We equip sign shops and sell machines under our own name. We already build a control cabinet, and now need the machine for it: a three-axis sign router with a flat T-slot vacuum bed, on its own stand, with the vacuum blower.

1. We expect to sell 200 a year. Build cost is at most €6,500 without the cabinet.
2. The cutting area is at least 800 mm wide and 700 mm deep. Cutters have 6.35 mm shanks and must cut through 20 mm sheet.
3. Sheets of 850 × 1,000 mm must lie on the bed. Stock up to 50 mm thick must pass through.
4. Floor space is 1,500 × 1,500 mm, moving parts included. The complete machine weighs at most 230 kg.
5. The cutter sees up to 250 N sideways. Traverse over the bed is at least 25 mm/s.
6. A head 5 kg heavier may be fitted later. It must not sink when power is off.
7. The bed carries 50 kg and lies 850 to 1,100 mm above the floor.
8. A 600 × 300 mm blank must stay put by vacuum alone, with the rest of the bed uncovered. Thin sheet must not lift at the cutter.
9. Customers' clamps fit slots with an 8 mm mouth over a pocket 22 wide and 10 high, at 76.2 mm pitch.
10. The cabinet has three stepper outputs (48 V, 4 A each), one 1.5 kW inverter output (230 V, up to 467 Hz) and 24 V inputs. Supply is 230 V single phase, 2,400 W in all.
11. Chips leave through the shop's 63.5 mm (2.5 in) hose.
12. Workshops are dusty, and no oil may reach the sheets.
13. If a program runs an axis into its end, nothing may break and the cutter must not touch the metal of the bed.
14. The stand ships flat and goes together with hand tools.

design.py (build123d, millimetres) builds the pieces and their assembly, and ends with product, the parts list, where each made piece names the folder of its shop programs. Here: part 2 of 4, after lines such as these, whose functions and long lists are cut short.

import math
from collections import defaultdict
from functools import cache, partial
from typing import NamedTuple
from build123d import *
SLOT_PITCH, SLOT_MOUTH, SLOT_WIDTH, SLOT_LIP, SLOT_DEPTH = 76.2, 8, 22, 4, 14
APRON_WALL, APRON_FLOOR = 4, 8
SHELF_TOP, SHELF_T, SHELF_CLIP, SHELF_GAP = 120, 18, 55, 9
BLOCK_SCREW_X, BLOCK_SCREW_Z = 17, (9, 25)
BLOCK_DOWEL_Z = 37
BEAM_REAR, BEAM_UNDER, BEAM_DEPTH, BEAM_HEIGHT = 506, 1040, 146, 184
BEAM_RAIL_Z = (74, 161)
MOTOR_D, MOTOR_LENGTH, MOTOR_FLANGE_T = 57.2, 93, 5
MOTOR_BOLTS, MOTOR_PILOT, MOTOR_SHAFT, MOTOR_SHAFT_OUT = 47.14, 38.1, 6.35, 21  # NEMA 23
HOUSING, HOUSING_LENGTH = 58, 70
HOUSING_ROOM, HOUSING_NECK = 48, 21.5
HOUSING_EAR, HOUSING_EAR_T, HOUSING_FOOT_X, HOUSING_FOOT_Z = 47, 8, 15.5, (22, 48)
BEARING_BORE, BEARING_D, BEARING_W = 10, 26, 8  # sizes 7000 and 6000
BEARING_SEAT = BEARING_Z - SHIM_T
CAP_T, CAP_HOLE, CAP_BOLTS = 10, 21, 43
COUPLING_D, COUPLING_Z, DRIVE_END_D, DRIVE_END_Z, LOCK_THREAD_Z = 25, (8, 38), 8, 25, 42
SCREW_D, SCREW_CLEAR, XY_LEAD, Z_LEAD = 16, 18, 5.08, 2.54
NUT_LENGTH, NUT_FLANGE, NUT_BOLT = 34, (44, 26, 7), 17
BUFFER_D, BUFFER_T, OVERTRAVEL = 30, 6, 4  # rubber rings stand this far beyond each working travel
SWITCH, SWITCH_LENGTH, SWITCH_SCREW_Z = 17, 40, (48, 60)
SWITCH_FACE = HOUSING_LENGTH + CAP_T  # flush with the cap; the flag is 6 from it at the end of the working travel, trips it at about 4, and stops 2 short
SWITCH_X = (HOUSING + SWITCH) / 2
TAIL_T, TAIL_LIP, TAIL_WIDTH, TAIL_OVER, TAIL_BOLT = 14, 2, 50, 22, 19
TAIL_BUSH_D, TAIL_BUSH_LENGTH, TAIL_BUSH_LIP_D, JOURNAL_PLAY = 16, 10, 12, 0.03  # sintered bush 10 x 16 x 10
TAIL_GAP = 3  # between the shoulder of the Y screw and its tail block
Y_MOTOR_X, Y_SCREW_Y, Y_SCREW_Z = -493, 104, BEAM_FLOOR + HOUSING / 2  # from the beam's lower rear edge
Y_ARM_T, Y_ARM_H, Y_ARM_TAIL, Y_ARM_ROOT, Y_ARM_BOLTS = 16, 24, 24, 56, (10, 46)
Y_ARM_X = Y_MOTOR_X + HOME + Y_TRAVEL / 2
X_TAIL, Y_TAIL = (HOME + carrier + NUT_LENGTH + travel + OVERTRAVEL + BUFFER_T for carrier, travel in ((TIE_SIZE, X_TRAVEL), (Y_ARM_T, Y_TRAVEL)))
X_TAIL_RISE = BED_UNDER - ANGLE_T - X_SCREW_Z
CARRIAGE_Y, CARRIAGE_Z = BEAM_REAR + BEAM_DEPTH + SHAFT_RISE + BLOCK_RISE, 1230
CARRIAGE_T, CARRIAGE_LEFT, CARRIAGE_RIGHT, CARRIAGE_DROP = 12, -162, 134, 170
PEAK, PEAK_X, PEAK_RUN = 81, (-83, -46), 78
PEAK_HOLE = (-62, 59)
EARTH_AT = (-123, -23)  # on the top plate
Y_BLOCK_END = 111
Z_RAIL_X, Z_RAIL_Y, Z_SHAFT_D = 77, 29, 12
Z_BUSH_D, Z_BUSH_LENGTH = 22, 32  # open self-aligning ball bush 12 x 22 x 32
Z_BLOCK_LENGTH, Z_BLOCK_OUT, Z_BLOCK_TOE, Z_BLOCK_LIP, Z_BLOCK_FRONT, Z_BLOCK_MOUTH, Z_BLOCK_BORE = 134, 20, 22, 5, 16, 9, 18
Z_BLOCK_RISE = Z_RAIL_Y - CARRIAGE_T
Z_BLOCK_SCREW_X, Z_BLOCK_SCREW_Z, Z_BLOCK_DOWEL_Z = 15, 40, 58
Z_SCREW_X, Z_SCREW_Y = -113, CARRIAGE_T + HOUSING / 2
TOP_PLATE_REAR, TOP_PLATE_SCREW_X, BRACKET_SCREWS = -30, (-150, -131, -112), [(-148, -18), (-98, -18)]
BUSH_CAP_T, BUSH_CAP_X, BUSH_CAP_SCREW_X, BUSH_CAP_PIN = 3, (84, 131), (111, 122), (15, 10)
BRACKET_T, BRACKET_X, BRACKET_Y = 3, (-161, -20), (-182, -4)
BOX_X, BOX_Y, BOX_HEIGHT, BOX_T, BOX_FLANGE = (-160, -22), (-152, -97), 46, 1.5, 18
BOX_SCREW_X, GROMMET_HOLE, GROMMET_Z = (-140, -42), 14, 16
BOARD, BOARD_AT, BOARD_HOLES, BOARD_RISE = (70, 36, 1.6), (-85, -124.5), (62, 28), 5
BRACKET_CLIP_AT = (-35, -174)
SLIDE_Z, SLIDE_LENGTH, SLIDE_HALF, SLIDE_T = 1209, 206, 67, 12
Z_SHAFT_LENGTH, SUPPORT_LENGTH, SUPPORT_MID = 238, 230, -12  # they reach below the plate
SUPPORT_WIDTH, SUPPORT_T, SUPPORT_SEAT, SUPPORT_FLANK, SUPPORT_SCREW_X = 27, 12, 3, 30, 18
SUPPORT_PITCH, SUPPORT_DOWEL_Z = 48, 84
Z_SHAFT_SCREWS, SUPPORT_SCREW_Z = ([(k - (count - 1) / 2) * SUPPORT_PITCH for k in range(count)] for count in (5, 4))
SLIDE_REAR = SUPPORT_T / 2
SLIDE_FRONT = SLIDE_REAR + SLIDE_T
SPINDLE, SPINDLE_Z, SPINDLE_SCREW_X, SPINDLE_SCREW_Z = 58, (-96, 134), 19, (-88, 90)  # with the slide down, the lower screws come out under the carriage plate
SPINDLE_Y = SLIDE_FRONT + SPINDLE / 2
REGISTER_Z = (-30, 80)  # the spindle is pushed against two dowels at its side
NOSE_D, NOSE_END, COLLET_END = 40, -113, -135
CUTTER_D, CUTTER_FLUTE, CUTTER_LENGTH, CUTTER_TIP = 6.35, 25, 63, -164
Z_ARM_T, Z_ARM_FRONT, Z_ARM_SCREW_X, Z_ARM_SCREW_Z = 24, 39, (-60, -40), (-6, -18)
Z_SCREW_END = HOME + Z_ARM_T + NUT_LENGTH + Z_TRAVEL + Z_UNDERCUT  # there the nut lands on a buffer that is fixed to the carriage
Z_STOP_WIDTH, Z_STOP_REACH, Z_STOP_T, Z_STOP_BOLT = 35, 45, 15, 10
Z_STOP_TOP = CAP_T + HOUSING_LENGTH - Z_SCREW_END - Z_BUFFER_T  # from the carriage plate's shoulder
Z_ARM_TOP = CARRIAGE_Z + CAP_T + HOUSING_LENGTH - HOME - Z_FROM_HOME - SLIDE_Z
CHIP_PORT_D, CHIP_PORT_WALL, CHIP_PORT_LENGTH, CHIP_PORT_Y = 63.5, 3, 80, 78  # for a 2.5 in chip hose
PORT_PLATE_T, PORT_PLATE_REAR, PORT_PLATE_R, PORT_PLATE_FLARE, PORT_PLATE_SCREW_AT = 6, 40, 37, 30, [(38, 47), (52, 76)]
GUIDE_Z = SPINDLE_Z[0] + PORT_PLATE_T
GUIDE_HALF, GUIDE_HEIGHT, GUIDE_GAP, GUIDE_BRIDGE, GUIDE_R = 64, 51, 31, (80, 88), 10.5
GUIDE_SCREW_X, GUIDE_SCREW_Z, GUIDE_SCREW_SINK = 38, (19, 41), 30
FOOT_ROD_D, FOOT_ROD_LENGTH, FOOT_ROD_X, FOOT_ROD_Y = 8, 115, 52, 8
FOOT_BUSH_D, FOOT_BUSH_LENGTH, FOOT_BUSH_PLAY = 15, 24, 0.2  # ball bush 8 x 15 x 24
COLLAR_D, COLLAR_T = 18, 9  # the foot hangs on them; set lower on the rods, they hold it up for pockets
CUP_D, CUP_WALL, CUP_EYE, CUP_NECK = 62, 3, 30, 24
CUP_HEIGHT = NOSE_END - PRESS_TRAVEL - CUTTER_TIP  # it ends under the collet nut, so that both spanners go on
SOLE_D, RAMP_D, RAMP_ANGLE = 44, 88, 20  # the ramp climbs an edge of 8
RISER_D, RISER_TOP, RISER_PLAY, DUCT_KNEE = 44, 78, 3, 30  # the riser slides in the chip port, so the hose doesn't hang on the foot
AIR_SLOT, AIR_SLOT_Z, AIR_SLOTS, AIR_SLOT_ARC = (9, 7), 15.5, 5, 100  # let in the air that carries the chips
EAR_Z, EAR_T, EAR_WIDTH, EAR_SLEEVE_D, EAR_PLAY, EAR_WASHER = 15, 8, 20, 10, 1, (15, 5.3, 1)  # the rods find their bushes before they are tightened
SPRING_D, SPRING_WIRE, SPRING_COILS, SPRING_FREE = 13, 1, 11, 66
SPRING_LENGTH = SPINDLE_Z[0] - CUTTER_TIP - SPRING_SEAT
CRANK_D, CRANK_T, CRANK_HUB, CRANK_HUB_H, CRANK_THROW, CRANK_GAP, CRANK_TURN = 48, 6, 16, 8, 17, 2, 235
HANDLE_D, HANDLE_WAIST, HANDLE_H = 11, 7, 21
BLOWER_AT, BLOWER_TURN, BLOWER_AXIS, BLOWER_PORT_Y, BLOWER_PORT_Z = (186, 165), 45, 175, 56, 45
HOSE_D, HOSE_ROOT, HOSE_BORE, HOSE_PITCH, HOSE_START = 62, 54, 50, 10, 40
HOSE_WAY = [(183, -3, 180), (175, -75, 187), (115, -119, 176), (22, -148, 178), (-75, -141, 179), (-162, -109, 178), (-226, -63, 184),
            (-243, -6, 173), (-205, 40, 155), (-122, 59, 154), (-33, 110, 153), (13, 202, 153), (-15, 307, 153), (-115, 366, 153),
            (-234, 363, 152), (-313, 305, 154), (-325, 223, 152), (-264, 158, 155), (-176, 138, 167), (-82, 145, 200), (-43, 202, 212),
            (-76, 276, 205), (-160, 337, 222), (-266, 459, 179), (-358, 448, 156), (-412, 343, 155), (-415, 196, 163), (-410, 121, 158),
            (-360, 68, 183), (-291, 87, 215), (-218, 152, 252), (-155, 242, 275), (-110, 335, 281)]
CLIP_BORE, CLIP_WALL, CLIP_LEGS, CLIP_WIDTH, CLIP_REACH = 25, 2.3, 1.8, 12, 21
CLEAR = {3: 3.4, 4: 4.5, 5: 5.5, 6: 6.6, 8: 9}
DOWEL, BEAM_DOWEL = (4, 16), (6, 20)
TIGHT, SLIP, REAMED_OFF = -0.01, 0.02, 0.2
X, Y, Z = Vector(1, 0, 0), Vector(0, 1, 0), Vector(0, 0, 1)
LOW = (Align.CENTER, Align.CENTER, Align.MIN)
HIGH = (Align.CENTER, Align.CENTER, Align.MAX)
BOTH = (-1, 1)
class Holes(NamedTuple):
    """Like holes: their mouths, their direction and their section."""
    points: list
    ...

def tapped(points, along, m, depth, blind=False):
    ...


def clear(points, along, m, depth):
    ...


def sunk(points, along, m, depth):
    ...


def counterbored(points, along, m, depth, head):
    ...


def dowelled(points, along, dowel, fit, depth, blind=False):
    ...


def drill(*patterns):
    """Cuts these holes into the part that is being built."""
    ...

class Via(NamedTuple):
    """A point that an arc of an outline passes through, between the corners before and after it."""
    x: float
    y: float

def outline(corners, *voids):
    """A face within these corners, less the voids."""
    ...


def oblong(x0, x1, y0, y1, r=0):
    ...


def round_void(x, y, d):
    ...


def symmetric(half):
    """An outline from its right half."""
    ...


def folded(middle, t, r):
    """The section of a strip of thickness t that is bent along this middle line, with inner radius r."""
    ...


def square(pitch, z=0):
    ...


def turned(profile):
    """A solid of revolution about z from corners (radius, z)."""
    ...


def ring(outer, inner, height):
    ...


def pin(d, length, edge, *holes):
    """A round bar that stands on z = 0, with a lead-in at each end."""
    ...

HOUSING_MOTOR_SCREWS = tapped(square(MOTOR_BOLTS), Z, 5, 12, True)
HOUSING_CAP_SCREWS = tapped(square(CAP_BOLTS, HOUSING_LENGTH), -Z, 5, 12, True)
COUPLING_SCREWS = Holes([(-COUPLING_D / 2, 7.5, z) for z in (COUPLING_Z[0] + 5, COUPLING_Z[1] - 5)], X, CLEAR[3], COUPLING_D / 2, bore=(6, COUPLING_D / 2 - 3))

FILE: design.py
HOUSING_SIDE_HOLES = [Holes([(-HOUSING / 2, y, z) for _, y, z in COUPLING_SCREWS.points], X, 8, HOUSING / 2 - 13),  # for the key of the coupling's screws
                      *[tapped([(side * HOUSING / 2, 0, z) for z in SWITCH_SCREW_Z], -side * X, 3, 6, True) for side in BOTH]]  # the home switch goes on the side that is open
HOUSING_FEET = tapped([(side * HOUSING_FOOT_X, HOUSING / 2, z) for side in BOTH for z in HOUSING_FOOT_Z], -Y, 5, 11, True)
HOUSING_EARS = clear([(side * SLOT_PITCH / 2, HOUSING / 2, z) for side in BOTH for z in HOUSING_FOOT_Z], -Y, 6, HOUSING_EAR_T)
PILOT_SEAT = MOTOR_PILOT + 0.1
CAP_SCREWS = sunk(square(CAP_BOLTS, CAP_T), -Z, 5, CAP_T)
X_TAIL_SCREWS = clear([(side * TAIL_BOLT, -TAIL_OVER, TAIL_T / 2) for side in BOTH], Y, 5, TAIL_OVER + X_TAIL_RISE)
KEEPER_SCREW = tapped([(0, -17, 0)], Z, 4, 8.5, True)  # its washer keeps the X tail bearing in
Y_TAIL_SCREWS = tapped([(side * TAIL_BOLT, HOUSING / 2, TAIL_T / 2) for side in BOTH], -Y, 5, 12, True)
Y_ARM_REACH = CARRIAGE_Y - BEAM_REAR - Y_SCREW_Y
Y_ARM_SCREWS = tapped([(-Y_ARM_REACH, y, 0) for y in Y_ARM_BOLTS], X, 6, 16, True)
Y_ARM_HOLES = [Holes([(0, 0, 0)], Y, SCREW_CLEAR, Y_ARM_T), tapped([(side * NUT_BOLT, 0, 0) for side in BOTH], Y, 4, Y_ARM_T), tapped([(-SWITCH_X, 0, 0)], Y, 6, 14, True), Y_ARM_SCREWS]
LEAD_IN = 0.5


def housing_section(ears):
    half = HOUSING / 2
    under = half - HOUSING_EAR_T
    return outline(symmetric([(half, -half), (half, under), (HOUSING_EAR, under), (HOUSING_EAR, half)] if ears else [(half, -half, 1), (half, half, 1)]))


def housing(ears):
    """Holds the screw's two bearings at one end and centres the motor at the other."""
    pilot, seat = PILOT_SEAT / 2, BEARING_D / 2
    room = [(0, 0), (pilot + LEAD_IN, 0), (pilot, LEAD_IN), (pilot, HOUSING_ROOM), (HOUSING_NECK / 2, HOUSING_ROOM), (HOUSING_NECK / 2, BEARING_SEAT), (seat, BEARING_SEAT),
            (seat, HOUSING_LENGTH - LEAD_IN), (seat + LEAD_IN, HOUSING_LENGTH), (0, HOUSING_LENGTH)]
    with BuildPart() as block:
        extrude(housing_section(ears), HOUSING_LENGTH)
        revolve(Plane.XZ * outline(room), Axis.Z, mode=Mode.SUBTRACT)
        drill(HOUSING_MOTOR_SCREWS, HOUSING_CAP_SCREWS, *HOUSING_SIDE_HOLES, HOUSING_EARS if ears else HOUSING_FEET)
    return block.part


def make_motor_housing():
    return housing(False)


def make_x_motor_housing():
    return housing(True)


def make_bearing_cap():
    with BuildPart() as cap:
        with BuildSketch():
            RectangleRounded(HOUSING - 1, HOUSING - 1, 3)
            Circle(CAP_HOLE / 2, mode=Mode.SUBTRACT)
        extrude(amount=CAP_T)
        drill(CAP_SCREWS)
    return cap.part


def tail_block(rise, d, lip_d, *holes):
    """Holds the far bearing of a screw; the lip faces the nut, and backs the buffer."""
    with BuildPart() as block:
        extrude(outline(oblong(-TAIL_WIDTH / 2, TAIL_WIDTH / 2, -TAIL_OVER, rise)), TAIL_T)
        seat = [(0, 0), (d / 2 + LEAD_IN, 0), (d / 2, LEAD_IN), (d / 2, TAIL_T - TAIL_LIP), (lip_d / 2, TAIL_T - TAIL_LIP), (lip_d / 2, TAIL_T), (0, TAIL_T)]
        revolve(Plane.XZ * outline(seat), Axis.Z, mode=Mode.SUBTRACT)
        drill(*holes)
    return block.part


def make_x_tail_block():
    return tail_block(X_TAIL_RISE, BEARING_D, CAP_HOLE, X_TAIL_SCREWS, KEEPER_SCREW)


def make_y_tail_block():
    """It stays in the beam with its bush when the Y drive is drawn out to the left."""
    return tail_block(HOUSING / 2, TAIL_BUSH_D, TAIL_BUSH_LIP_D, Y_TAIL_SCREWS)


def y_arm_outline():
    """Its y runs along the screw. It widens from the nut to its seat on the carriage."""
    knee = -NUT_FLANGE[0] / 2 - 4
    return outline([(Y_ARM_TAIL, 0), (Y_ARM_TAIL, Y_ARM_T), (knee, Y_ARM_T, 8.5), (20 - Y_ARM_REACH, Y_ARM_ROOT, 5), (-Y_ARM_REACH, Y_ARM_ROOT), (-Y_ARM_REACH, 0)])


def make_y_nut_arm():
    with BuildPart() as arm:
        extrude(y_arm_outline(), Y_ARM_H / 2, both=True)
        drill(*Y_ARM_HOLES)
    return arm.part


def make_screw_buffer():
    return ring(BUFFER_D, SCREW_CLEAR, BUFFER_T)


MOTOR_SCREWS = Holes(square(MOTOR_BOLTS, -MOTOR_FLANGE_T), Z, 5.3, MOTOR_FLANGE_T)
NUT_SCREWS = Holes([(side * NUT_BOLT, 0, NUT_FLANGE[2]) for side in BOTH], -Z, 5.5, NUT_FLANGE[2])  # wide, so that the nut finds its screw before it is tightened
SWITCH_SCREWS = Holes([(SWITCH_X + SWITCH / 2, 0, z) for z in SWITCH_SCREW_Z], -X, CLEAR[3], SWITCH, bore=(6, 2))
MOTOR_COVER_T, MOTOR_REAR_SHAFT = 1, CRANK_GAP + CRANK_HUB_H + CRANK_T


def make_stepper_motor():
    with BuildPart() as motor:
        with BuildSketch():
            RectangleRounded(MOTOR_D, MOTOR_D, 4)
        extrude(amount=-MOTOR_FLANGE_T)
        r, end = MOTOR_D / 2 - 0.1, MOTOR_COVER_T - MOTOR_LENGTH
        seams = [c for z in (-16, end + 12) for c in ((r, z + 0.4), (r - 0.4, z), (r, z - 0.4))]
        revolve(Plane.XZ * outline([(0, 1.6), (MOTOR_PILOT / 2, 1.6), (MOTOR_PILOT / 2, -1), (r, -1), *seams, (r, end + 1), (r - 1, end), (0, end)]), Axis.Z)
        Hole(MOTOR_SHAFT / 2 + 0.03)
        drill(MOTOR_SCREWS)
    return motor.part


def make_motor_cover():
    return turned(oblong(MOTOR_SHAFT / 2 + 0.3, MOTOR_D / 2 - 1.5, -MOTOR_LENGTH, MOTOR_COVER_T - MOTOR_LENGTH))


def motor_shaft(rear):
    with BuildPart() as shaft:
        with Locations((0, 0, MOTOR_SHAFT_OUT)):
            Cylinder(MOTOR_SHAFT / 2, MOTOR_SHAFT_OUT + MOTOR_LENGTH + rear, align=HIGH)
        chamfer(shaft.edges().filter_by(GeomType.CIRCLE), 0.4)
    return shaft.part


def make_motor_shaft():
    return motor_shaft(0)


def make_z_motor_shaft():
    return motor_shaft(MOTOR_REAR_SHAFT)


def make_coupling():
    z0, z1 = COUPLING_Z
    r, step = COUPLING_D / 2, DRIVE_END_Z - 2
    beams = [c for z in (z0 + 11, z0 + 14.5, z0 + 18) for c in ((r, z), (r - 5, z), (r - 5, z + 1), (r, z + 1))]
    with BuildPart() as coupling:
        revolve(Plane.XZ * outline([(MOTOR_SHAFT / 2, z0), (r, z0), *beams, (r, z1), (DRIVE_END_D / 2, z1), (DRIVE_END_D / 2, step), (MOTOR_SHAFT / 2, step)]), Axis.Z)
        with Locations((0, 0, z0), (0, 0, z1 - 10)):  # each hub is slit, and its own screw draws it shut
            Box(1, r, 10, align=(Align.CENTER, Align.MIN, Align.MIN), mode=Mode.SUBTRACT)
        drill(COUPLING_SCREWS, tapped([(0, y, z) for _, y, z in COUPLING_SCREWS.points], X, 3, r))
    return coupling.part


def lead_screw(end, tail, play=0.0):
    """Sold with its ends machined: drive end, lock nut thread and journal, and a tail journal if it has one."""
    j, r = BEARING_BORE / 2, SCREW_D / 2
    head = [(0, DRIVE_END_Z), (DRIVE_END_D / 2 - 0.5, DRIVE_END_Z), (DRIVE_END_D / 2, DRIVE_END_Z + 0.5), (DRIVE_END_D / 2, LOCK_THREAD_Z - 1), (j, LOCK_THREAD_Z),
            (j, HOUSING_LENGTH), (r - 0.6, HOUSING_LENGTH), (r, HOUSING_LENGTH + 0.6), (r, end - 0.6), (r - 0.6, end)]
    journal = j - play / 2
    return turned(head + ([(journal, end), (journal, end + tail - 1), (journal - 1, end + tail)] if tail else []) + [(0, end + tail)])


TAIL_BEARING_IN = (TAIL_T + TAIL_LIP - BEARING_W) / 2


def make_x_lead_screw():
    return lead_screw(X_TAIL + TAIL_BEARING_IN, BEARING_W + 1)


def make_y_lead_screw():
    return lead_screw(Y_TAIL - TAIL_GAP, TAIL_GAP + TAIL_T - 1, JOURNAL_PLAY)


def make_z_lead_screw():
    return lead_screw(Z_SCREW_END, 0)


def make_lead_nut():
    """Flange, slotted body, and the spring that pushes a ramped collar over its fingers."""
    long, wide, t = NUT_FLANGE
    spring = [c for k in range(4) for c in ((10.5, t + 4 + 3.5 * k), (12, t + 5.5 + 3.5 * k), (10.5, t + 7 + 3.5 * k))]
    with BuildPart() as nut:
        with BuildSketch():
            Circle(long / 2)
            Rectangle(long, wide, mode=Mode.INTERSECT)
        extrude(amount=t)
        revolve(Plane.XZ * outline([(0, t), (10.5, t), *spring, (10.5, NUT_LENGTH - 8), (12.5, NUT_LENGTH - 8), (12.5, NUT_LENGTH), (0, NUT_LENGTH)]), Axis.Z)
        Hole(SCREW_D / 2)
        drill(NUT_SCREWS)
    return nut.part


def make_inner_ring():
    return ring(15.1, BEARING_BORE, BEARING_W)


def make_outer_ring():
    r, shield, land = BEARING_D / 2, 7.6, 10.6
    return turned([(shield, 0.3), (land, 0.3), (land, 0), (r - 0.3, 0), (r, 0.3), (r, BEARING_W - 0.3), (r - 0.3, BEARING_W), (land, BEARING_W), (land, BEARING_W - 0.3), (shield, BEARING_W - 0.3)])


def make_home_switch():
    with BuildPart() as switch:
        with Locations((SWITCH_X, 0, SWITCH_FACE)):
            Box(SWITCH, SWITCH, SWITCH_LENGTH, align=HIGH)
        chamfer(switch.edges().filter_by(Axis.Z), 0.8)
        drill(SWITCH_SCREWS)
    return switch.part


# ---------------------------------------------------------------- carriage

Y_RAIL_Z = [BEAM_UNDER + z - CARRIAGE_Z for z in BEAM_RAIL_Z]
Z_BLOCK_OUTER = counterbored([(-Z_BLOCK_SCREW_X, Z_BLOCK_FRONT, end * Z_BLOCK_SCREW_Z) for end in BOTH], -Y, 4, Z_BLOCK_FRONT + Z_BLOCK_RISE, 7)
Z_BLOCK_INNER = sunk([(Z_BLOCK_SCREW_X, -Z_BLOCK_MOUTH, end * Z_BLOCK_SCREW_Z) for end in BOTH], -Y, 4, Z_BLOCK_RISE - Z_BLOCK_MOUTH)
Z_BLOCK_DOWELS = dowelled([(Z_BLOCK_SCREW_X, -Z_BLOCK_MOUTH, end * Z_BLOCK_DOWEL_Z) for end in BOTH], -Y, DOWEL, SLIP, Z_BLOCK_RISE - Z_BLOCK_MOUTH)
Z_BUSH_MID = (Z_BLOCK_LENGTH - Z_BUSH_LENGTH) / 2
Z_BLOCK_SET_SCREWS = tapped([(0, Z_BLOCK_FRONT, end * Z_BUSH_MID) for end in BOTH], -Y, 4, Z_BLOCK_FRONT - Z_BUSH_D / 2 + 0.5)
Z_BLOCK_CAP_SCREW = tapped([(-BUSH_CAP_PIN[0], BUSH_CAP_PIN[1], -Z_BLOCK_LENGTH / 2)], Z, 3, 7, True)
Z_BLOCK_HOLES = [Z_BLOCK_OUTER, Z_BLOCK_INNER, Z_BLOCK_DOWELS, Z_BLOCK_SET_SCREWS, Z_BLOCK_CAP_SCREW]
Z_STOP_SCREWS = clear([(side * Z_STOP_BOLT, Z_STOP_REACH, -Z_STOP_T / 2) for side in BOTH], -Y, 6, Z_STOP_REACH)
CARRIAGE_BLOCK_SCREWS = counterbored([(end * (Y_BLOCK_END - x), CARRIAGE_T, z + side * BLOCK_SCREW_X) for end in BOTH for x in BLOCK_SCREW_Z for z in Y_RAIL_Z for side in BOTH], -Y, 5, CARRIAGE_T, 6)
CARRIAGE_ARM_SCREWS = counterbored([(Y_ARM_X + x, CARRIAGE_T, BEAM_UNDER + Y_SCREW_Z - CARRIAGE_Z) for x in Y_ARM_BOLTS], -Y, 6, CARRIAGE_T, 6.5)
CARRIAGE_Y_DOWELS = dowelled([(end * (Y_BLOCK_END - BLOCK_DOWEL_Z), CARRIAGE_T, Y_RAIL_Z[1] + end * BLOCK_SCREW_X) for end in BOTH], -Y, DOWEL, SLIP, CARRIAGE_T)
CARRIAGE_Z_DOWELS = dowelled([(side * (Z_RAIL_X - x), CARRIAGE_T, z - Z_BLOCK_LENGTH / 2) for side in BOTH for x, _, z in Z_BLOCK_DOWELS.points], -Y, DOWEL, TIGHT, CARRIAGE_T)
CARRIAGE_FACE_HOLES = [CARRIAGE_BLOCK_SCREWS, CARRIAGE_ARM_SCREWS, CARRIAGE_Y_DOWELS, CARRIAGE_Z_DOWELS, tapped([(PEAK_HOLE[0], CARRIAGE_T, PEAK_HOLE[1])], -Y, 4, CARRIAGE_T),
                       tapped([(side * (Z_RAIL_X - x), CARRIAGE_T, z - Z_BLOCK_LENGTH / 2) for side in BOTH for x, _, z in Z_BLOCK_OUTER.points + Z_BLOCK_INNER.points], -Y, 4, CARRIAGE_T),
                       tapped([(Z_SCREW_X + x, CARRIAGE_T, Z_STOP_TOP + z) for x, _, z in Z_STOP_SCREWS.points], -Y, 6, CARRIAGE_T)]
CARRIAGE_EDGE_HOLES = [tapped([(x, CARRIAGE_T / 2, 0) for x in TOP_PLATE_SCREW_X], -Z, 5, 13, True), tapped([(x, CARRIAGE_T / 2, 0) for x in BUSH_CAP_SCREW_X], -Z, 4, 8, True)]
TOP_PLATE_DRIVE_SCREWS = sunk([(Z_SCREW_X + x, Z_SCREW_Y + y, 0) for x, y, _ in square(CAP_BOLTS)], Z, 5, CAP_T)
TOP_PLATE_SCREWS = clear([(x, CARRIAGE_T / 2, CAP_T) for x in TOP_PLATE_SCREW_X], -Z, 5, CAP_T)
TOP_PLATE_HOLES = [TOP_PLATE_DRIVE_SCREWS, TOP_PLATE_SCREWS, tapped([(x, y, 0) for x, y in (*BRACKET_SCREWS, EARTH_AT)], Z, 4, CAP_T)]
BUSH_CAP_SCREWS = clear([(x, CARRIAGE_T / 2, BUSH_CAP_T) for x in BUSH_CAP_SCREW_X], -Z, 4, BUSH_CAP_T)
BUSH_CAP_BLOCK_SCREW = clear([(Z_RAIL_X + BUSH_CAP_PIN[0], Z_RAIL_Y + BUSH_CAP_PIN[1], BUSH_CAP_T)], -Z, 3, BUSH_CAP_T)
BOARD_SCREW_AT = [(a * BOARD_HOLES[0] / 2, b * BOARD_HOLES[1] / 2) for a in BOTH for b in BOTH]
BOX_SCREW_AT = [(x, BOX_Y[1] + BOX_FLANGE - 6) for x in BOX_SCREW_X]
BRACKET_TOP_SCREWS = clear([(x, y, -BRACKET_T) for x, y in BRACKET_SCREWS], Z, 4, BRACKET_T)
BRACKET_HOLES = [Holes([(BOARD_AT[0] + x, BOARD_AT[1] + y, 0) for x, y in BOARD_SCREW_AT], -Z, 4.2, BRACKET_T), Holes([(x, y, 0) for x, y in (*BOX_SCREW_AT, BRACKET_CLIP_AT)], -Z, 4, BRACKET_T)]
BOX_R = 1.5
BOX_LINE = [(BOX_Y[0] + BOX_T / 2, 0), (BOX_Y[0] + BOX_T / 2, BOX_HEIGHT - BOX_T / 2), (BOX_Y[1] - BOX_T / 2, BOX_HEIGHT - BOX_T / 2), (BOX_Y[1] - BOX_T / 2, BOX_T / 2), (BOX_Y[1] + BOX_FLANGE, BOX_T / 2)]
BOX_END_LINE = [(BOX_X[0] + BOX_T / 2, 0), (BOX_X[0] + BOX_T / 2, BOX_HEIGHT - BOX_T / 2), (BOX_X[1] - BOX_T / 2, BOX_HEIGHT - BOX_T / 2), (BOX_X[1] - BOX_T / 2, 0)]
BOX_SCREWS = clear([(x, y, BOX_T) for x, y in BOX_SCREW_AT], -Z, 4, BOX_T)
BOX_CORNER = BOX_T + BOX_R + 1  # each wall stops this far short of the box's corners


def carriage_outline():
    return outline([(CARRIAGE_LEFT, 0), (CARRIAGE_LEFT, -30, 20), (-CARRIAGE_RIGHT, -70, 20), (-CARRIAGE_RIGHT, -CARRIAGE_DROP, 8), (CARRIAGE_RIGHT, -CARRIAGE_DROP, 8), (CARRIAGE_RIGHT, 0),
                    (PEAK_X[1] + PEAK_RUN, 0, 10), (PEAK_X[1], PEAK, 3), (PEAK_X[0], PEAK, 1), (PEAK_X[0], 6), Via(PEAK_X[0] + 1.5, -3.5), (PEAK_X[0] - 7, 0)])


def make_carriage_plate():
    with BuildPart() as plate:
        extrude(Plane.XZ * carriage_outline(), -CARRIAGE_T)
        drill(*CARRIAGE_FACE_HOLES, *CARRIAGE_EDGE_HOLES)
    return plate.part


def make_top_plate():
    """Carries the Z drive and shuts in its bearings; one corner is cut away for the home switch, whose face lies flush with its underside."""
    left, right, front, notch = Z_SCREW_X - HOUSING / 2, Z_SCREW_X + HOUSING / 2, Z_SCREW_Y + HOUSING / 2, Z_SCREW_Y - SWITCH
    corners = [(CARRIAGE_LEFT, TOP_PLATE_REAR, 2), (right, TOP_PLATE_REAR, 2), (right, front, 2), (left, front, 2), (left, notch, 2), (CARRIAGE_LEFT, notch, 2)]
    with BuildPart() as plate:
        extrude(outline(corners, round_void(Z_SCREW_X, Z_SCREW_Y, CAP_HOLE)), CAP_T)
        drill(*TOP_PLATE_HOLES)
    return plate.part


def make_bush_cap():
    with BuildPart() as cap:
        extrude(outline(oblong(*BUSH_CAP_X, 0, Z_RAIL_Y + Z_BLOCK_FRONT, 3)), BUSH_CAP_T)
        drill(BUSH_CAP_SCREWS, BUSH_CAP_BLOCK_SCREW)
    return cap.part


def make_z_block():
    """A seat with a shoulder at each end for a bush, and an open side for the support of the shaft."""
    half, r = Z_BLOCK_LENGTH / 2, Z_BUSH_D / 2
    seat = [(Z_BLOCK_BORE / 2, half - Z_BUSH_LENGTH), (r, half - Z_BUSH_LENGTH), (r, half - LEAD_IN), (r + LEAD_IN, half), (0, half)]
    with BuildPart() as block:
        extrude(outline(oblong(-Z_BLOCK_OUT, Z_BLOCK_TOE, -Z_BLOCK_RISE, Z_BLOCK_FRONT)), half, both=True)
        revolve(Plane.XZ * outline([*[(x, -z) for x, z in reversed(seat)], *seat]), Axis.Z, mode=Mode.SUBTRACT)
        extrude(outline(oblong(Z_BLOCK_LIP, Z_BLOCK_TOE, -Z_BLOCK_MOUTH, Z_BLOCK_FRONT)), half, both=True, mode=Mode.SUBTRACT)
        drill(*Z_BLOCK_HOLES)
    return block.part


def make_z_stop_block():
    """Stands out from the carriage plate under the end of the Z screw, and backs the lower buffer."""
    with BuildPart() as block:
        extrude(outline(oblong(-Z_STOP_WIDTH / 2, Z_STOP_WIDTH / 2, 0, Z_STOP_REACH)), -Z_STOP_T)
        drill(Z_STOP_SCREWS)
    return block.part


def make_cable_bracket():
    (x0, x1), (y0, y1) = BRACKET_X, BRACKET_Y
    with BuildPart() as bracket:
        corners = [(x0, y0, 3), (x1, y0, 3), (x1, BOX_Y[1] + BOX_FLANGE + 4, 10), (Z_SCREW_X + HOUSING / 2, y1, 10), (x0, y1, 3)]
        extrude(outline(corners), -BRACKET_T)
        drill(BRACKET_TOP_SCREWS, *BRACKET_HOLES)
    return bracket.part


def make_junction_box():
    """A folded cover with one foot; the leads pass a grommet in its left wall."""
    (x0, x1), (y0, y1) = BOX_X, BOX_Y
    middle = (y0 + y1) / 2
    with BuildPart() as box:
        extrude(Plane.YZ.offset(x0 + BOX_CORNER) * folded(BOX_LINE, BOX_T, BOX_R), x1 - x0 - 2 * BOX_CORNER)
        extrude(Plane.XZ.offset(-middle) * folded(BOX_END_LINE, BOX_T, BOX_R), (y1 - y0) / 2 - BOX_CORNER, both=True)
        drill(BOX_SCREWS, Holes([(x0, middle, GROMMET_Z)], X, GROMMET_HOLE, BOX_T))
    return box.part


def make_switch_board():
    with BuildPart() as board:
        Box(*BOARD, align=LOW)
        with Locations(*BOARD_SCREW_AT):
            Hole(1.6)
    return board.part


CRANK_HEIGHT = CRANK_HUB_H + CRANK_T
CRANK_PROFILE = [(CRANK_HUB / 2 - 0.5, 0), (CRANK_HUB / 2, 0.5), (CRANK_HUB / 2, CRANK_HUB_H), (CRANK_D / 2 - 0.8, CRANK_HUB_H), (CRANK_D / 2, CRANK_HUB_H + 0.8),
                 (CRANK_D / 2, CRANK_HEIGHT - 0.8), (CRANK_D / 2 - 0.8, CRANK_HEIGHT)]
CRANK_BORE = MOTOR_SHAFT + 0.02
CRANK_SET_SCREW = tapped([(-CRANK_HUB / 2, 0, CRANK_HUB_H / 2)], X, 3, CRANK_HUB / 2 - 2)
HANDLE_SCREW = sunk([(CRANK_THROW, 0, CRANK_HUB_H)], Z, 4, CRANK_T)
CRANK_HOLES = [CRANK_SET_SCREW, HANDLE_SCREW]
HANDLE_PROFILE = [(HANDLE_D / 2 - 0.5, 0), (HANDLE_D / 2, 0.5), (HANDLE_D / 2, 5), (HANDLE_WAIST / 2, HANDLE_H - 9), (HANDLE_D / 2, HANDLE_H - 4), (HANDLE_D / 2, HANDLE_H - 1),
                  (HANDLE_D / 2 - 1, HANDLE_H)]
HANDLE_THREAD = tapped([(0, 0, 0)], Z, 4, 11.5, True)

def make_crank_disc():
    with BuildPart() as disc:
        revolve(Plane.XZ * outline([(CRANK_BORE / 2, 0), *CRANK_PROFILE, (CRANK_BORE / 2, CRANK_HEIGHT)]), Axis.Z)
        drill(*CRANK_HOLES)
    return disc.part


def make_crank_handle():
    with BuildPart() as handle:
        revolve(Plane.XZ * outline([(0, 0), *HANDLE_PROFILE, (0, HANDLE_H)]), Axis.Z)
        drill(HANDLE_THREAD)
    return handle.part


# ---------------------------------------------------------------- slide and head

Z_SHAFT_HOLES = [tapped([(Z_SHAFT_D / 2, 0, Z_SHAFT_LENGTH / 2 + z) for z in Z_SHAFT_SCREWS], -X, 4, 6, True)]
SUPPORT_SHAFT_SCREWS = counterbored([(SUPPORT_WIDTH, 0, z) for z in Z_SHAFT_SCREWS], -X, 4, SUPPORT_WIDTH - Z_SHAFT_D / 2 + 1, 5.5)
SUPPORT_DOWELS = dowelled([(SUPPORT_SCREW_X, SUPPORT_T / 2, end * SUPPORT_DOWEL_Z) for end in BOTH], -Y, DOWEL, SLIP, DOWEL[1] / 2 + 1, True)
SUPPORT_HOLES = [SUPPORT_SHAFT_SCREWS, SUPPORT_DOWELS, tapped([(SUPPORT_SCREW_X, SUPPORT_T / 2, z) for z in SUPPORT_SCREW_Z], -Y, 6, SUPPORT_T)]
SLIDE_SUPPORT_SCREWS = counterbored([(side * (Z_RAIL_X - SUPPORT_SCREW_X), SLIDE_FRONT, SUPPORT_MID + z) for side in BOTH for z in SUPPORT_SCREW_Z], -Y, 6, SLIDE_T, 6.5)
SLIDE_DOWELS = dowelled([(Z_RAIL_X - x, SLIDE_REAR, SUPPORT_MID + z) for x, _, z in SUPPORT_DOWELS.points], Y, DOWEL, TIGHT, SLIDE_T)
SLIDE_REGISTER = dowelled([((SPINDLE + DOWEL[0]) / 2, SLIDE_FRONT, z) for z in REGISTER_Z], -Y, DOWEL, TIGHT, DOWEL[1] / 2 + 1, True)
SLIDE_SPINDLE_SCREWS = counterbored([(side * SPINDLE_SCREW_X, SLIDE_REAR, z) for side in BOTH for z in SPINDLE_SCREW_Z], Y, 6, SLIDE_T, 6.5)
Z_ARM_SCREWS = clear([(x, Z_ARM_FRONT, z) for x in Z_ARM_SCREW_X for z in Z_ARM_SCREW_Z], -Y, 6, Z_ARM_FRONT - SLIDE_FRONT)
Z_ARM_DOWELS = dowelled([(sum(Z_ARM_SCREW_X) / 2, Z_ARM_FRONT, z) for z in Z_ARM_SCREW_Z], -Y, BEAM_DOWEL, SLIP, Z_ARM_FRONT - SLIDE_FRONT)  # take the push of the nut when Z stalls
SLIDE_ARM_DOWELS = dowelled([(x, SLIDE_FRONT, Z_ARM_TOP + z) for x, _, z in Z_ARM_DOWELS.points], -Y, BEAM_DOWEL, TIGHT, SLIDE_T)
GUIDE_SCREWS = counterbored([(side * GUIDE_SCREW_X, GUIDE_BRIDGE[1], z) for side in BOTH for z in GUIDE_SCREW_Z], -Y, 5, GUIDE_BRIDGE[1] - SLIDE_FRONT, GUIDE_SCREW_SINK)
SLIDE_THREADS = [tapped([(x, SLIDE_FRONT, Z_ARM_TOP + z) for x, _, z in Z_ARM_SCREWS.points], -Y, 6, SLIDE_T),
                 tapped([(x, SLIDE_FRONT, GUIDE_Z + z) for x, _, z in GUIDE_SCREWS.points], -Y, 5, SLIDE_T)]
SLIDE_HOLES = [SLIDE_SUPPORT_SCREWS, SLIDE_SPINDLE_SCREWS, SLIDE_DOWELS, SLIDE_REGISTER, SLIDE_ARM_DOWELS, *SLIDE_THREADS]
Z_NUT_Y = Z_SCREW_Y - Z_RAIL_Y
Z_ARM_HOLES = [Holes([(Z_SCREW_X, Z_NUT_Y, 0)], -Z, SCREW_CLEAR, Z_ARM_T), tapped([(Z_SCREW_X, Z_NUT_Y + side * NUT_BOLT, 0) for side in BOTH], -Z, 4, Z_ARM_T),
               tapped([(Z_SCREW_X - SWITCH_X, Z_NUT_Y, 0)], -Z, 6, 14, True)]
FOOT_ROD_AT = [(side * FOOT_ROD_X, SPINDLE_Y + FOOT_ROD_Y, 0) for side in BOTH]
FOOT_ROD_THREAD = tapped([(0, 0, 0)], Z, 5, 12, True)
GUIDE_SEAT = 2 * FOOT_BUSH_LENGTH + FOOT_BUSH_PLAY
GUIDE_ROD_HOLES = Holes(FOOT_ROD_AT, Z, FOOT_ROD_D + 1, GUIDE_HEIGHT)
GUIDE_THREADS = tapped([(side * x, y, 0) for side in BOTH for x, y in PORT_PLATE_SCREW_AT], Z, 4, 8.5, True)
PORT_PLATE_SCREWS = clear([(x, y, -PORT_PLATE_T) for x, y, _ in GUIDE_THREADS.points], Z, 4, PORT_PLATE_T)
PORT_AT = (0, SPINDLE_Y + CHIP_PORT_Y, 0)
COLLAR_SCREW = Holes([(-COLLAR_D / 2, 6.5, 0)], X, CLEAR[3], COLLAR_D / 2, bore=(6, COLLAR_D / 2 - 3))
COLLAR_THREAD = tapped([(0.5, 6.5, 0)], X, 3, 6)
SUPPORT_EDGE = math.sqrt(Z_SHAFT_D**2 / 4 - SUPPORT_SEAT**2)


def make_z_shaft():
    return pin(Z_SHAFT_D, Z_SHAFT_LENGTH, 1, *Z_SHAFT_HOLES)


def support_section():
    half = SUPPORT_T / 2
    flank = SUPPORT_EDGE + (half - SUPPORT_SEAT) / math.tan(math.radians(SUPPORT_FLANK))
    return outline([(SUPPORT_EDGE, SUPPORT_SEAT), Via(Z_SHAFT_D / 2, 0), (SUPPORT_EDGE, -SUPPORT_SEAT), (flank, -half), (SUPPORT_WIDTH, -half), (SUPPORT_WIDTH, half), (flank, half)])


def make_z_support():
    with BuildPart() as support:
        extrude(support_section(), SUPPORT_LENGTH / 2, both=True)
        drill(*SUPPORT_HOLES)
    return support.part


def make_slide_plate():
    """Its four head screws take the spindle; the other heads need a clamp of their own on them."""
    with BuildPart() as plate:
        extrude(outline(oblong(-SLIDE_HALF, SLIDE_HALF, SLIDE_REAR, SLIDE_FRONT)), SLIDE_LENGTH / 2, both=True)
        drill(*SLIDE_HOLES)
    return plate.part


def z_arm_outline():
    """Reaches round the left Z block to the screw."""
    inner, root, tip, back = -Z_RAIL_X - Z_BLOCK_OUT - 2, -SPINDLE / 2 - 4, Z_SCREW_X - SWITCH_X - 8, Z_NUT_Y - NUT_FLANGE[0] / 2 - 1
    return outline([(root, SLIDE_FRONT), (root, Z_ARM_FRONT), (tip, Z_ARM_FRONT, 20), (tip, back, 12), (inner, back, 3), (inner, SLIDE_FRONT, 4.5)])


def make_z_nut_arm():
    with BuildPart() as arm:
        extrude(z_arm_outline(), -Z_ARM_T)
        drill(*Z_ARM_HOLES, Z_ARM_SCREWS, Z_ARM_DOWELS)
    return arm.part


def guide_outline():
    inside, front = GUIDE_BRIDGE
    return outline(symmetric([(GUIDE_HALF, front, 6), (GUIDE_HALF, SLIDE_FRONT, 1), (GUIDE_GAP, SLIDE_FRONT, 1), (GUIDE_GAP, inside, GUIDE_R)]))


def make_foot_guide():
    """Goes round the spindle. Each rod of the pressure foot runs in two ball bushes, between a lip and the port plate."""
    r = FOOT_BUSH_D / 2
    with BuildPart() as guide:
        extrude(guide_outline(), GUIDE_HEIGHT)
        with Locations(*FOOT_ROD_AT):
            add(turned([(0, 0), (r + LEAD_IN, 0), (r, LEAD_IN), (r, GUIDE_SEAT), (0, GUIDE_SEAT)]), mode=Mode.SUBTRACT)
        drill(GUIDE_ROD_HOLES, GUIDE_SCREWS, GUIDE_THREADS)
    return guide.part


def make_port_plate():
    """Shuts in the bushes, seats the springs and carries the chip port."""
    flare = math.radians(PORT_PLATE_FLARE)
    apex = PORT_AT[1] + PORT_PLATE_R / math.sin(flare)
    half = [(GUIDE_HALF, apex - GUIDE_HALF / math.tan(flare), 10), (GUIDE_HALF, PORT_PLATE_REAR, 3), (GUIDE_GAP, PORT_PLATE_REAR, 3), (GUIDE_GAP, GUIDE_BRIDGE[0], GUIDE_R)]
    with BuildPart() as plate:
        extrude(outline([*symmetric(half), (0, apex, PORT_PLATE_R)]), -PORT_PLATE_T)
        drill(PORT_PLATE_SCREWS, Holes(FOOT_ROD_AT, -Z, GUIDE_ROD_HOLES.d, PORT_PLATE_T), Holes([PORT_AT], -Z, RISER_D + RISER_PLAY, PORT_PLATE_T))
    return plate.part


def make_chip_port():
    return ring(CHIP_PORT_D, CHIP_PORT_D - 2 * CHIP_PORT_WALL, CHIP_PORT_LENGTH)


def duct(wall):
    """The chip duct, less this wall: it lies on the sole, rises along the ramp, and ends in the riser."""
    r, slope, far = RISER_D / 2 - wall, math.tan(math.radians(RAMP_ANGLE)), CHIP_PORT_Y + RISER_D
    floor = [(0, wall), (SOLE_D / 2, wall), (far, wall + (far - SOLE_D / 2) * slope)]
    roof = [(far, CUP_HEIGHT - wall + (far - DUCT_KNEE) * slope), (DUCT_KNEE, CUP_HEIGHT - wall), (0, CUP_HEIGHT - wall)]
    with BuildPart() as way:
        extrude(outline([(r, 0), (r, CHIP_PORT_Y), Via(0, CHIP_PORT_Y + r), (-r, CHIP_PORT_Y), (-r, 0)]), RISER_TOP)
        extrude(Plane.YZ * outline(floor + roof), RISER_D, both=True, mode=Mode.INTERSECT)
        with Locations((0, CHIP_PORT_Y, RISER_TOP)):
            Cylinder(r, RISER_TOP, align=HIGH)
        extrude(Plane.YZ * outline([*floor, (far, -RISER_D), (0, -RISER_D)]), RISER_D, both=True, mode=Mode.SUBTRACT)
    return way.part


def make_pressure_foot():
    """A low cup round the cutter that holds the sheet down; air comes in at its back, and the duct leads the chips away."""
    r, slope, roof, inside = CUP_D / 2, math.tan(math.radians(RAMP_ANGLE)), CUP_HEIGHT - CUP_WALL, CUP_D / 2 - CUP_WALL
    rim = (RAMP_D - SOLE_D) / 2 * slope
    cup = [(0, 0), (SOLE_D / 2, 0), (RAMP_D / 2, rim), (RAMP_D / 2, rim + 2.5), (r, rim + 2.5), (r, CUP_HEIGHT), (0, CUP_HEIGHT)]
    floor = [(CUP_EYE / 2, CUP_WALL), (SOLE_D / 2, CUP_WALL), (inside, CUP_WALL + (inside - SOLE_D / 2) * slope)]  # one wall thick over sole and ramp, level with the duct's
    room = [(0, 0), (CUP_EYE / 2, 0), *floor, (inside, roof), (CUP_NECK / 2, roof), (CUP_NECK / 2, CUP_HEIGHT), (0, CUP_HEIGHT)]
    slot = Plane.YZ.offset(r / 2) * Pos(0, AIR_SLOT_Z) * outline(oblong(-AIR_SLOT[0] / 2, AIR_SLOT[0] / 2, -AIR_SLOT[1] / 2, AIR_SLOT[1] / 2, 2))
    with BuildPart() as foot:
        revolve(Plane.XZ * outline(cup), Axis.Z)
        with BuildSketch(Plane.XY.offset(EAR_Z)):
            with Locations((0, FOOT_ROD_Y)):
                SlotCenterToCenter(2 * FOOT_ROD_X, EAR_WIDTH)
        extrude(amount=EAR_T)
        add(duct(0))
        add(duct(CUP_WALL), mode=Mode.SUBTRACT)
        revolve(Plane.XZ * outline(room), Axis.Z, mode=Mode.SUBTRACT)
        with PolarLocations(0, AIR_SLOTS, -90 - AIR_SLOT_ARC / 2, AIR_SLOT_ARC, endpoint=True):
            add(Solid.extrude(slot, X * r), mode=Mode.SUBTRACT)
        drill(Holes([(side * FOOT_ROD_X, FOOT_ROD_Y, EAR_Z) for side in BOTH], Z, EAR_SLEEVE_D + EAR_PLAY, EAR_T))
    return foot.part


def make_foot_rod():
    return pin(FOOT_ROD_D, FOOT_ROD_LENGTH, 0.5, FOOT_ROD_THREAD)


def make_collar():
    with BuildPart() as collar:
        Cylinder(COLLAR_D / 2, COLLAR_T)
        Hole(FOOT_ROD_D / 2)
        Box(1, COLLAR_D, COLLAR_T, align=(Align.CENTER, Align.MIN, Align.CENTER), mode=Mode.SUBTRACT)
        drill(COLLAR_SCREW, COLLAR_THREAD)
    return collar.part


def make_foot_spring():
    return ring(SPRING_D, SPRING_D - 2 * SPRING_WIRE, SPRING_LENGTH)


def make_spindle_motor():
    bottom, top = SPINDLE_Z
    with BuildPart() as motor:
        with BuildSketch(Plane.XY.offset(bottom)):
            RectangleRounded(SPINDLE, SPINDLE, 3)
        extrude(amount=top - bottom)
        fillet(motor.edges().group_by(Axis.Z)[-1], 2)
        with Locations((0, 0, NOSE_END)):
            Cylinder(NOSE_D / 2, bottom - NOSE_END, align=LOW)
            Cylinder(8.03, 150, align=LOW, mode=Mode.SUBTRACT)
        drill(tapped([(x, -SPINDLE / 2, z) for x, _, z in SLIDE_SPINDLE_SCREWS.points], Y, 6, 13))
    return motor.part


GLAND_HEIGHT = 26


def make_spindle_gland():
    with BuildPart() as gland:
        with BuildSketch():
            RegularPolygon(10, 6, major_radius=False)
        extrude(amount=17)
        revolve(Plane.XZ * outline([(0, 17), (9.8, 17), Via(8.8, 22), (6, GLAND_HEIGHT), (0, GLAND_HEIGHT)]), Axis.Z)
        Hole(4.6)
    return gland.part


COLLET_R, COLLET_LENGTH, COLLET_THREAD = (5.7, 3.9), 18, 14  # ER11
SHAFT_NOSE = COLLET_END + 5


def make_spindle_shaft():
    seat = [(COLLET_R[0], SHAFT_NOSE), (COLLET_R[1], COLLET_END + COLLET_LENGTH), (COLLET_R[1], COLLET_END + 40), (0, COLLET_END + 40)]
    with BuildPart() as shaft:
        add(turned([(0, NOSE_END + 149), (8, NOSE_END + 149), (8, SHAFT_NOSE + 10), (COLLET_THREAD / 2, SHAFT_NOSE + 10), (COLLET_THREAD / 2, SHAFT_NOSE), *seat]))
        with Locations((0, 0, NOSE_END - 1)), PolarLocations(8.5, 2):  # flats for a 13 spanner
            Box(4, 16, 5, align=HIGH, mode=Mode.SUBTRACT)
    return shaft.part


def make_collet():
    """Its slit jaws close on the cutter as the nut drives them into the taper."""
    bore, (wide, narrow) = CUTTER_D / 2 - 0.03, COLLET_R
    with BuildPart() as collet:
        revolve(Plane.XZ * outline([(bore, COLLET_END), (wide - 1.2, COLLET_END), (wide, COLLET_END + 2), (wide, SHAFT_NOSE), (narrow, COLLET_END + COLLET_LENGTH),
                                    (bore, COLLET_END + COLLET_LENGTH)]), Axis.Z)
        for turn, start in ((0, -2), (22.5, 2)):
            with Locations((0, 0, COLLET_END + start)), PolarLocations(wide, 8, turn):
                Box(2 * wide, 0.4, COLLET_LENGTH, align=LOW, mode=Mode.SUBTRACT)
    return collet.part


def make_collet_nut():
    wide, r = COLLET_R[0], COLLET_THREAD / 2
    with BuildPart() as nut:
        revolve(Plane.XZ * outline([(wide - 1.2, COLLET_END), (8.5, COLLET_END), (9.5, COLLET_END + 1), (9.5, COLLET_END + 12), (r, COLLET_END + 12), (r, COLLET_END + 2), (wide, COLLET_END + 2)]), Axis.Z)
        with Locations((0, 0, COLLET_END)), PolarLocations(10.5, 6):
            Box(4, 12, 6, align=LOW, mode=Mode.SUBTRACT)
    return nut.part


def make_cutter():
    """Two straight flutes, each with a relieved edge."""
    r = CUTTER_D / 2
    with BuildPart() as cutter:
        Cylinder(r, CUTTER_LENGTH, align=LOW)
        for side in BOTH:
            extrude(outline([(side * 0.8, 0), (side * 4, 0), (side * 4, side * 4), (side * 0.2, side * 4)]), CUTTER_FLUTE, mode=Mode.SUBTRACT)
    return cutter.part


# ---------------------------------------------------------------- blower and hose, as sold

BLOWER_SHAFT = Plane((0, 0, BLOWER_AXIS), Y, X)
BLOWER_PORTS = [Plane((0, side * BLOWER_PORT_Y, BLOWER_PORT_Z), Y, X) for side in BOTH]
BLOWER_CANS = [((-72, 240), 33), ((-95, 176), 40)]
BLOWER_GLANDS = [(y, 286) for y in (-17, 17)]
BLOWER_BASE_TOP = 12


def make_blower():
    """Side channel with its ribs, finned motor, fan cowl, terminal box, two capacitors and two silencers."""
    channel = [(0, 150), (70, 150), (76, 178), (92, 184), Via(124, 170), (156, 200), (156, 222), (161, 222), (161, 232), (156, 232), Via(126, 256), (92, 244), (0, 244)]
    rib = [(84, 184), Via(124, 163), (161, 200), (158, 223), (120, 223)]
    cowl = [(54, -50), Via(71, -42), (80, -22), (80, 33), (0, 33), (0, -47), (0, -50)]
    can = [(0, 0), (22.6, 0, 1.5), (22.6, 32), (22, 32), (22, 84), (23.5, 84), (23.5, 98), (22, 98), (22, 124, 2), (0, 124)]  # with its cap and its band
    pad, plate = [(128, 190), (138, 164), (163, 190), (163, 221), (128, 221)], oblong(79, 80.8, 6, 28)  # on top between the ribs, and the rating plate
    with BuildPart() as blower:
        for profile, start, arc in ((channel, 0, 360), (cowl, 0, 360), (oblong(0, 62, 33, 150), 0, 360), (pad, 81, 18), (plate, 63, 45)):
            revolve(BLOWER_SHAFT * (Rot(0, 0, start) * (Plane.XZ * outline(profile))), Axis(BLOWER_SHAFT.origin, X), arc)
        with Locations(BLOWER_SHAFT):
            with PolarLocations(0, 44, 4):
                add(Solid.extrude(Plane.XZ.offset(1.5) * outline(rib), Y * 3))
            with PolarLocations(66, 30), Locations((0, 0, 33)):
                Box(12, 2.5, 112, align=LOW)
            with PolarLocations(162, 4, 24), Locations((0, 0, 212)):
                Cylinder(7, 28, align=LOW)
            with Locations((0, 0, -47)):
                Cylinder(54, 12, align=LOW, mode=Mode.SUBTRACT)
            grille = [(x * 10, y * 10, -50) for x in range(-5, 6) for y in range(-5, 6) if 1.5 < math.hypot(x, y) < 4.8 or not (x or y)]
            with Locations(*grille):
                Box(7, 7, 3, align=LOW, mode=Mode.SUBTRACT)
        with Locations((118, 0, BLOWER_AXIS + 58)):  # terminal box on its neck, with the lid
            Box(52, 52, 32, align=LOW)
        for z, height, size in ((262, 44, 80), (306, 6, 83), (312, 3, 66)):
            with BuildSketch(Plane.XY.offset(z)):
                with Locations((118, 0)):
                    RectangleRounded(size + 4, size, 4)
            extrude(amount=height)
        with Locations((118, 0, 312)), GridLocations(76, 72, 2, 2):  # screws of the lid
            Cylinder(3.5, 2.5, align=LOW)
            with Locations((0, 0, 1.3)):
                Box(1, 7, 2, align=LOW, mode=Mode.SUBTRACT)
        with Locations(*[Plane((77, y, z), Y, -X) for y, z in BLOWER_GLANDS], Plane((118, 39, 286), X, Y)):
            Cylinder(9, 8, align=LOW)
            Cylinder(7, 20, align=LOW)
        for (y, z), x in BLOWER_CANS:
            with Locations(Plane((x, y, z), Y, X)):
                add(turned(can))
            with Locations((x + 91, y + 8, z + 23)):  # the screw of its band
                Box(9, 16, 7)
            with Locations((x + 91, 0.76 * y, BLOWER_AXIS + 0.76 * (z - BLOWER_AXIS))):
                Box(12, 26, 22)
        for port in BLOWER_PORTS:
            extrude(port.offset(8) * outline(symmetric([(24, -33), (33, -24), (33, 18), (18, 33)])), 190)
    return blower.part


def make_blower_fan():
    with BuildPart() as fan:
        with Locations(BLOWER_SHAFT.offset(-40)):
            Cylinder(53, 5, align=LOW)
    return fan.part


def make_blower_flange():
    with BuildPart() as flange:
        extrude(outline(symmetric([(0.1, -32), (46, -8, 8), (46, 8, 8), (0.1, 32)])), 8)
        Cylinder(30, 16, align=HIGH)
        Cylinder(HOSE_BORE / 2, HOSE_START - 2, align=HIGH)
        with BuildSketch(), Locations((38, 0), (-38, 0)):  # bolt heads
            RegularPolygon(5, 6, major_radius=False)
        extrude(amount=-5)
        Hole(21)
    return flange.part


def make_blower_outlet():
    barbs = [c for z in (-52, -57, -62) for c in ((22, z), (23.2, z), (22, z - 4))]
    return turned([(HOSE_BORE / 2, -16), (28, -16), (28, -44), (22, -50), *barbs, (22, -72), (19, -72), (19, -44), (HOSE_BORE / 2, -40)])


def make_blower_base():
    line = [(131, 1.5), (104, 1.5), (96, BLOWER_BASE_TOP - 1.5)]
    with BuildPart() as base:
        extrude(Plane.YZ.offset(72) * folded(symmetric(line), 3, 3), 120)
        with Locations(*[(x, side * 118, 0) for x in (90, 174) for side in BOTH]):
            Hole(6)
    return base.part


CUFF_D, CUFF_BORE, HOSE_CLAMP_AT = 70, HOSE_BORE - 0.6, -36


def make_hose_cuff():
    """Its socket takes the first rib of the hose."""
    r, bore, end = CUFF_D / 2, CUFF_BORE / 2, -HOSE_START - HOSE_PITCH / 2
    return turned([(bore, -16), (r - 4, -16), (r, -24), (r, end), (HOSE_D / 2 + 0.1, end), (HOSE_ROOT / 2, -HOSE_START), (bore, -HOSE_START)])


def make_hose_clamp():
    with BuildPart() as clamp:
        Cylinder(CUFF_D / 2 + 0.5, 9, align=LOW)
        with Locations((CUFF_D / 2 + 4, 0, 0)):
            Box(10, 22, 9, align=LOW)
        Hole(CUFF_D / 2 - 0.2)
    return clamp.part


BLOWER_PLACE = Location((*BLOWER_AT, SHELF_TOP), (0, 0, BLOWER_TURN))


def make_hose():
    """It lies coiled on the shelf; in use its free end goes on the apron's stub."""
    start = Plane(BLOWER_PLACE * BLOWER_PORTS[0].offset(-HOSE_START).location)
    points = [start.origin, *map(Vector, HOSE_WAY)]
    way = Edge.make_spline(points, [-start.z_dir, (points[-1] - points[-2]).normalized()], scale=False)
    count = 2 * round(way.length / HOSE_PITCH)
    planes = [Plane(way @ (k / count), (way % (k / count)).cross(Z), way % (k / count)) for k in range(count + 1)]
    outer = [Wire.make_circle((HOSE_D if k % 2 else HOSE_ROOT) / 2, plane) for k, plane in enumerate(planes)]
    inner = [Wire.make_circle(HOSE_BORE / 2, plane) for plane in planes[:-3:4] + planes[-1:]]
    ends = [Face(outer[k], [inner[k]]) for k in (0, -1)]
    return Solid(Shell([*Shell.make_loft(outer, ruled=True).faces(), *Shell.make_loft(inner, ruled=True).faces(), *ends])).fix()


# ---------------------------------------------------------------- plugs, clips and standard parts

def plug(profile, well, depth, pins):
    """A cable plug along z, from its cable's entry; pins stand in its well."""
    length = profile[-1][1]
    with BuildPart() as body:
        revolve(Plane.XZ * outline([(0, 0), *profile, (well, length), (well, length - depth), (0, length - depth)]), Axis.Z)
        with Locations((0, 0, length - depth)), PolarLocations(0.6 * well, pins):
            Cylinder(0.9, depth - 2, align=LOW)
    return body.part


PLUG_SCREWS = tapped([(side * 9.5, 4, 5) for side in BOTH], -Y, 3, 8)


def make_round_plug(pins, key):
    """The key in its well stands at this angle, so that it goes into one socket only."""
    with BuildPart() as body:
        add(plug([(7, 0), (7, 10), (12, 14), (13.5, 38), (15.5, 38), (15.5, 56), (12, 56), (12, 60)], 10, 10, pins))
        with Locations((0, 0, 48)), PolarLocations(15.5, 10):  # ribs of the coupling ring
            Box(2, 3, 14)
        with Locations((0, 0, 50)), PolarLocations(9.5, 1, key):
            Box(3, 2.5, 9, align=LOW)
        with Locations((0, 0, 5)):  # cable clamp
            Box(26, 8, 8)
        drill(PLUG_SCREWS)
    return body.part


def make_spindle_plug():
    return plug([(6.5, 0), (8, 16), (10, 18), (10, 52), (11.5, 52), (11.5, 70)], 9, 8, 5)


def make_mains_plug():
    return turned([(0, 0), (9, 0), (14, 4), (20, 12), (21, 46), (0, 46)])


def make_mains_plug_face():
    with BuildPart() as face:
        Cylinder(21, 8, align=LOW)
        with Locations((-8.7, -4, 8), (8.7, -4, 8)):
            Box(6.35, 1.5, 17, align=LOW)
        with Locations((0, 8, 8)):
            Cylinder(2.4, 21, align=LOW)
    return face.part


LUG_T, LUG_D, LUG_ENTRY = 1, 6.7, Vector(0, -21.8, 3.35)


def make_earth_lug():
    """Its eye is at the origin, and its wire leaves toward -y."""
    with BuildPart() as lug:
        with BuildSketch():
            Circle(4.75)
            Rectangle(5, 10, align=(Align.CENTER, Align.MAX))
            Circle(2.15, mode=Mode.SUBTRACT)
        extrude(amount=LUG_T)
        with Locations(Plane(LUG_ENTRY, X, Y)):
            Cylinder(LUG_D / 2, 13.5, align=LOW)
    return lug.part


CLIP_EYE = Vector(CLIP_REACH, 0, CLIP_BORE / 2 + CLIP_WALL)


def make_cable_clip():  # band and rubber lining are one solid
    """Its screw is at the origin, and the cables pass along y."""
    with BuildPart() as clip:
        with BuildSketch(Plane.XZ):
            with Locations((CLIP_EYE.X, CLIP_EYE.Z)):
                Circle(CLIP_BORE / 2 + CLIP_WALL)
            with Locations((-6, 0)):
                Rectangle(CLIP_REACH + 4, CLIP_LEGS, align=Align.MIN)
            with Locations((CLIP_EYE.X, CLIP_EYE.Z)):
                Circle(CLIP_BORE / 2, mode=Mode.SUBTRACT)
        extrude(amount=CLIP_WIDTH / 2, both=True)
        drill(Holes([(0, 0, CLIP_LEGS)], -Z, 5.3, CLIP_LEGS))
    return clip.part


def make_grommet():
    r, inner = GROMMET_HOLE / 2, -BOX_T - 2
    return turned([(5, 2, 0.4), (9, 2, 0.8), (9, 0), (r, 0), (r, -BOX_T), (9, -BOX_T), (9, inner, 0.8), (5, inner, 0.4)])


TIE_EYE = 11.5


def make_cable_tie():
    with BuildPart() as tie:
        Cylinder(TIE_EYE + 1.2, 4)
        with Locations((0, TIE_EYE + 3, 0)):
            Box(5, 5, 6)
        with Locations((0, TIE_EYE + 9, 0)):
            Box(1.2, 9, 4)
        Hole(TIE_EYE)
    return tie.part


def make_blanking_plug():
    return turned([(0, 1.5), (5.5, 1.5), (6.7, 0.6), (6.7, 0), (5.5, 0), (5.5, -APRON_WALL), (6, -APRON_WALL), (4.5, -7), (0, -7)])


GLIDE_STEM = 40


def make_levelling_foot():
    return turned([(0, 0), (25, 0), (25, 5, 2), (9, 10), (5, 10), (5, 10 + GLIDE_STEM), (0, 10 + GLIDE_STEM)])


SOCKET = {3: 2.5, 4: 3, 5: 4, 6: 5, 8: 6}
SMALL_SOCKET = {3: 2, 4: 2.5, 5: 3, 6: 4}
HEAD = {3: 5.5, 4: 7, 5: 8.5, 6: 10, 8: 13}
FLATS = {4: 7, 5: 8, 6: 10, 10: 16}


def socket_screw(head, m, length, socket, depth):
    tip = min(0.12 * m, 0.6)
    top = head[0][1]
    with BuildPart() as screw:
        revolve(Plane.XZ * outline([(0, top), *head, (m / 2, tip - length), (m / 2 - tip, -length), (0, -length)]), Axis.Z)
        with BuildSketch(Plane.XY.offset(top)):
            RegularPolygon(socket / 2, 6, major_radius=False)
        extrude(amount=-depth, mode=Mode.SUBTRACT)
    return screw.part


def make_cap_screw(m, length):
    r = HEAD[m] / 2
    return socket_screw([(0.9 * r, m), (r, 0.9 * m), (r, 0), (m / 2, 0)], m, length, SOCKET[m], 0.55 * m)


def make_button_screw(m, length):
    r = 0.95 * m
    return socket_screw([(0.39 * m, 0.55 * m), Via(0.72 * m, 0.36 * m), (r, 0.08 * m), (r, 0), (m / 2, 0)], m, length, SMALL_SOCKET[m], 0.35 * m)


def make_countersunk_screw(m, length):
    return socket_screw([(1.12 * m, 0), (m / 2, -0.62 * m)], m, length, SMALL_SOCKET[m], 0.4 * m)


def make_set_screw(m, length):
    return socket_screw([(m / 2, 0)], m, length, m / 2, 0.4 * length)
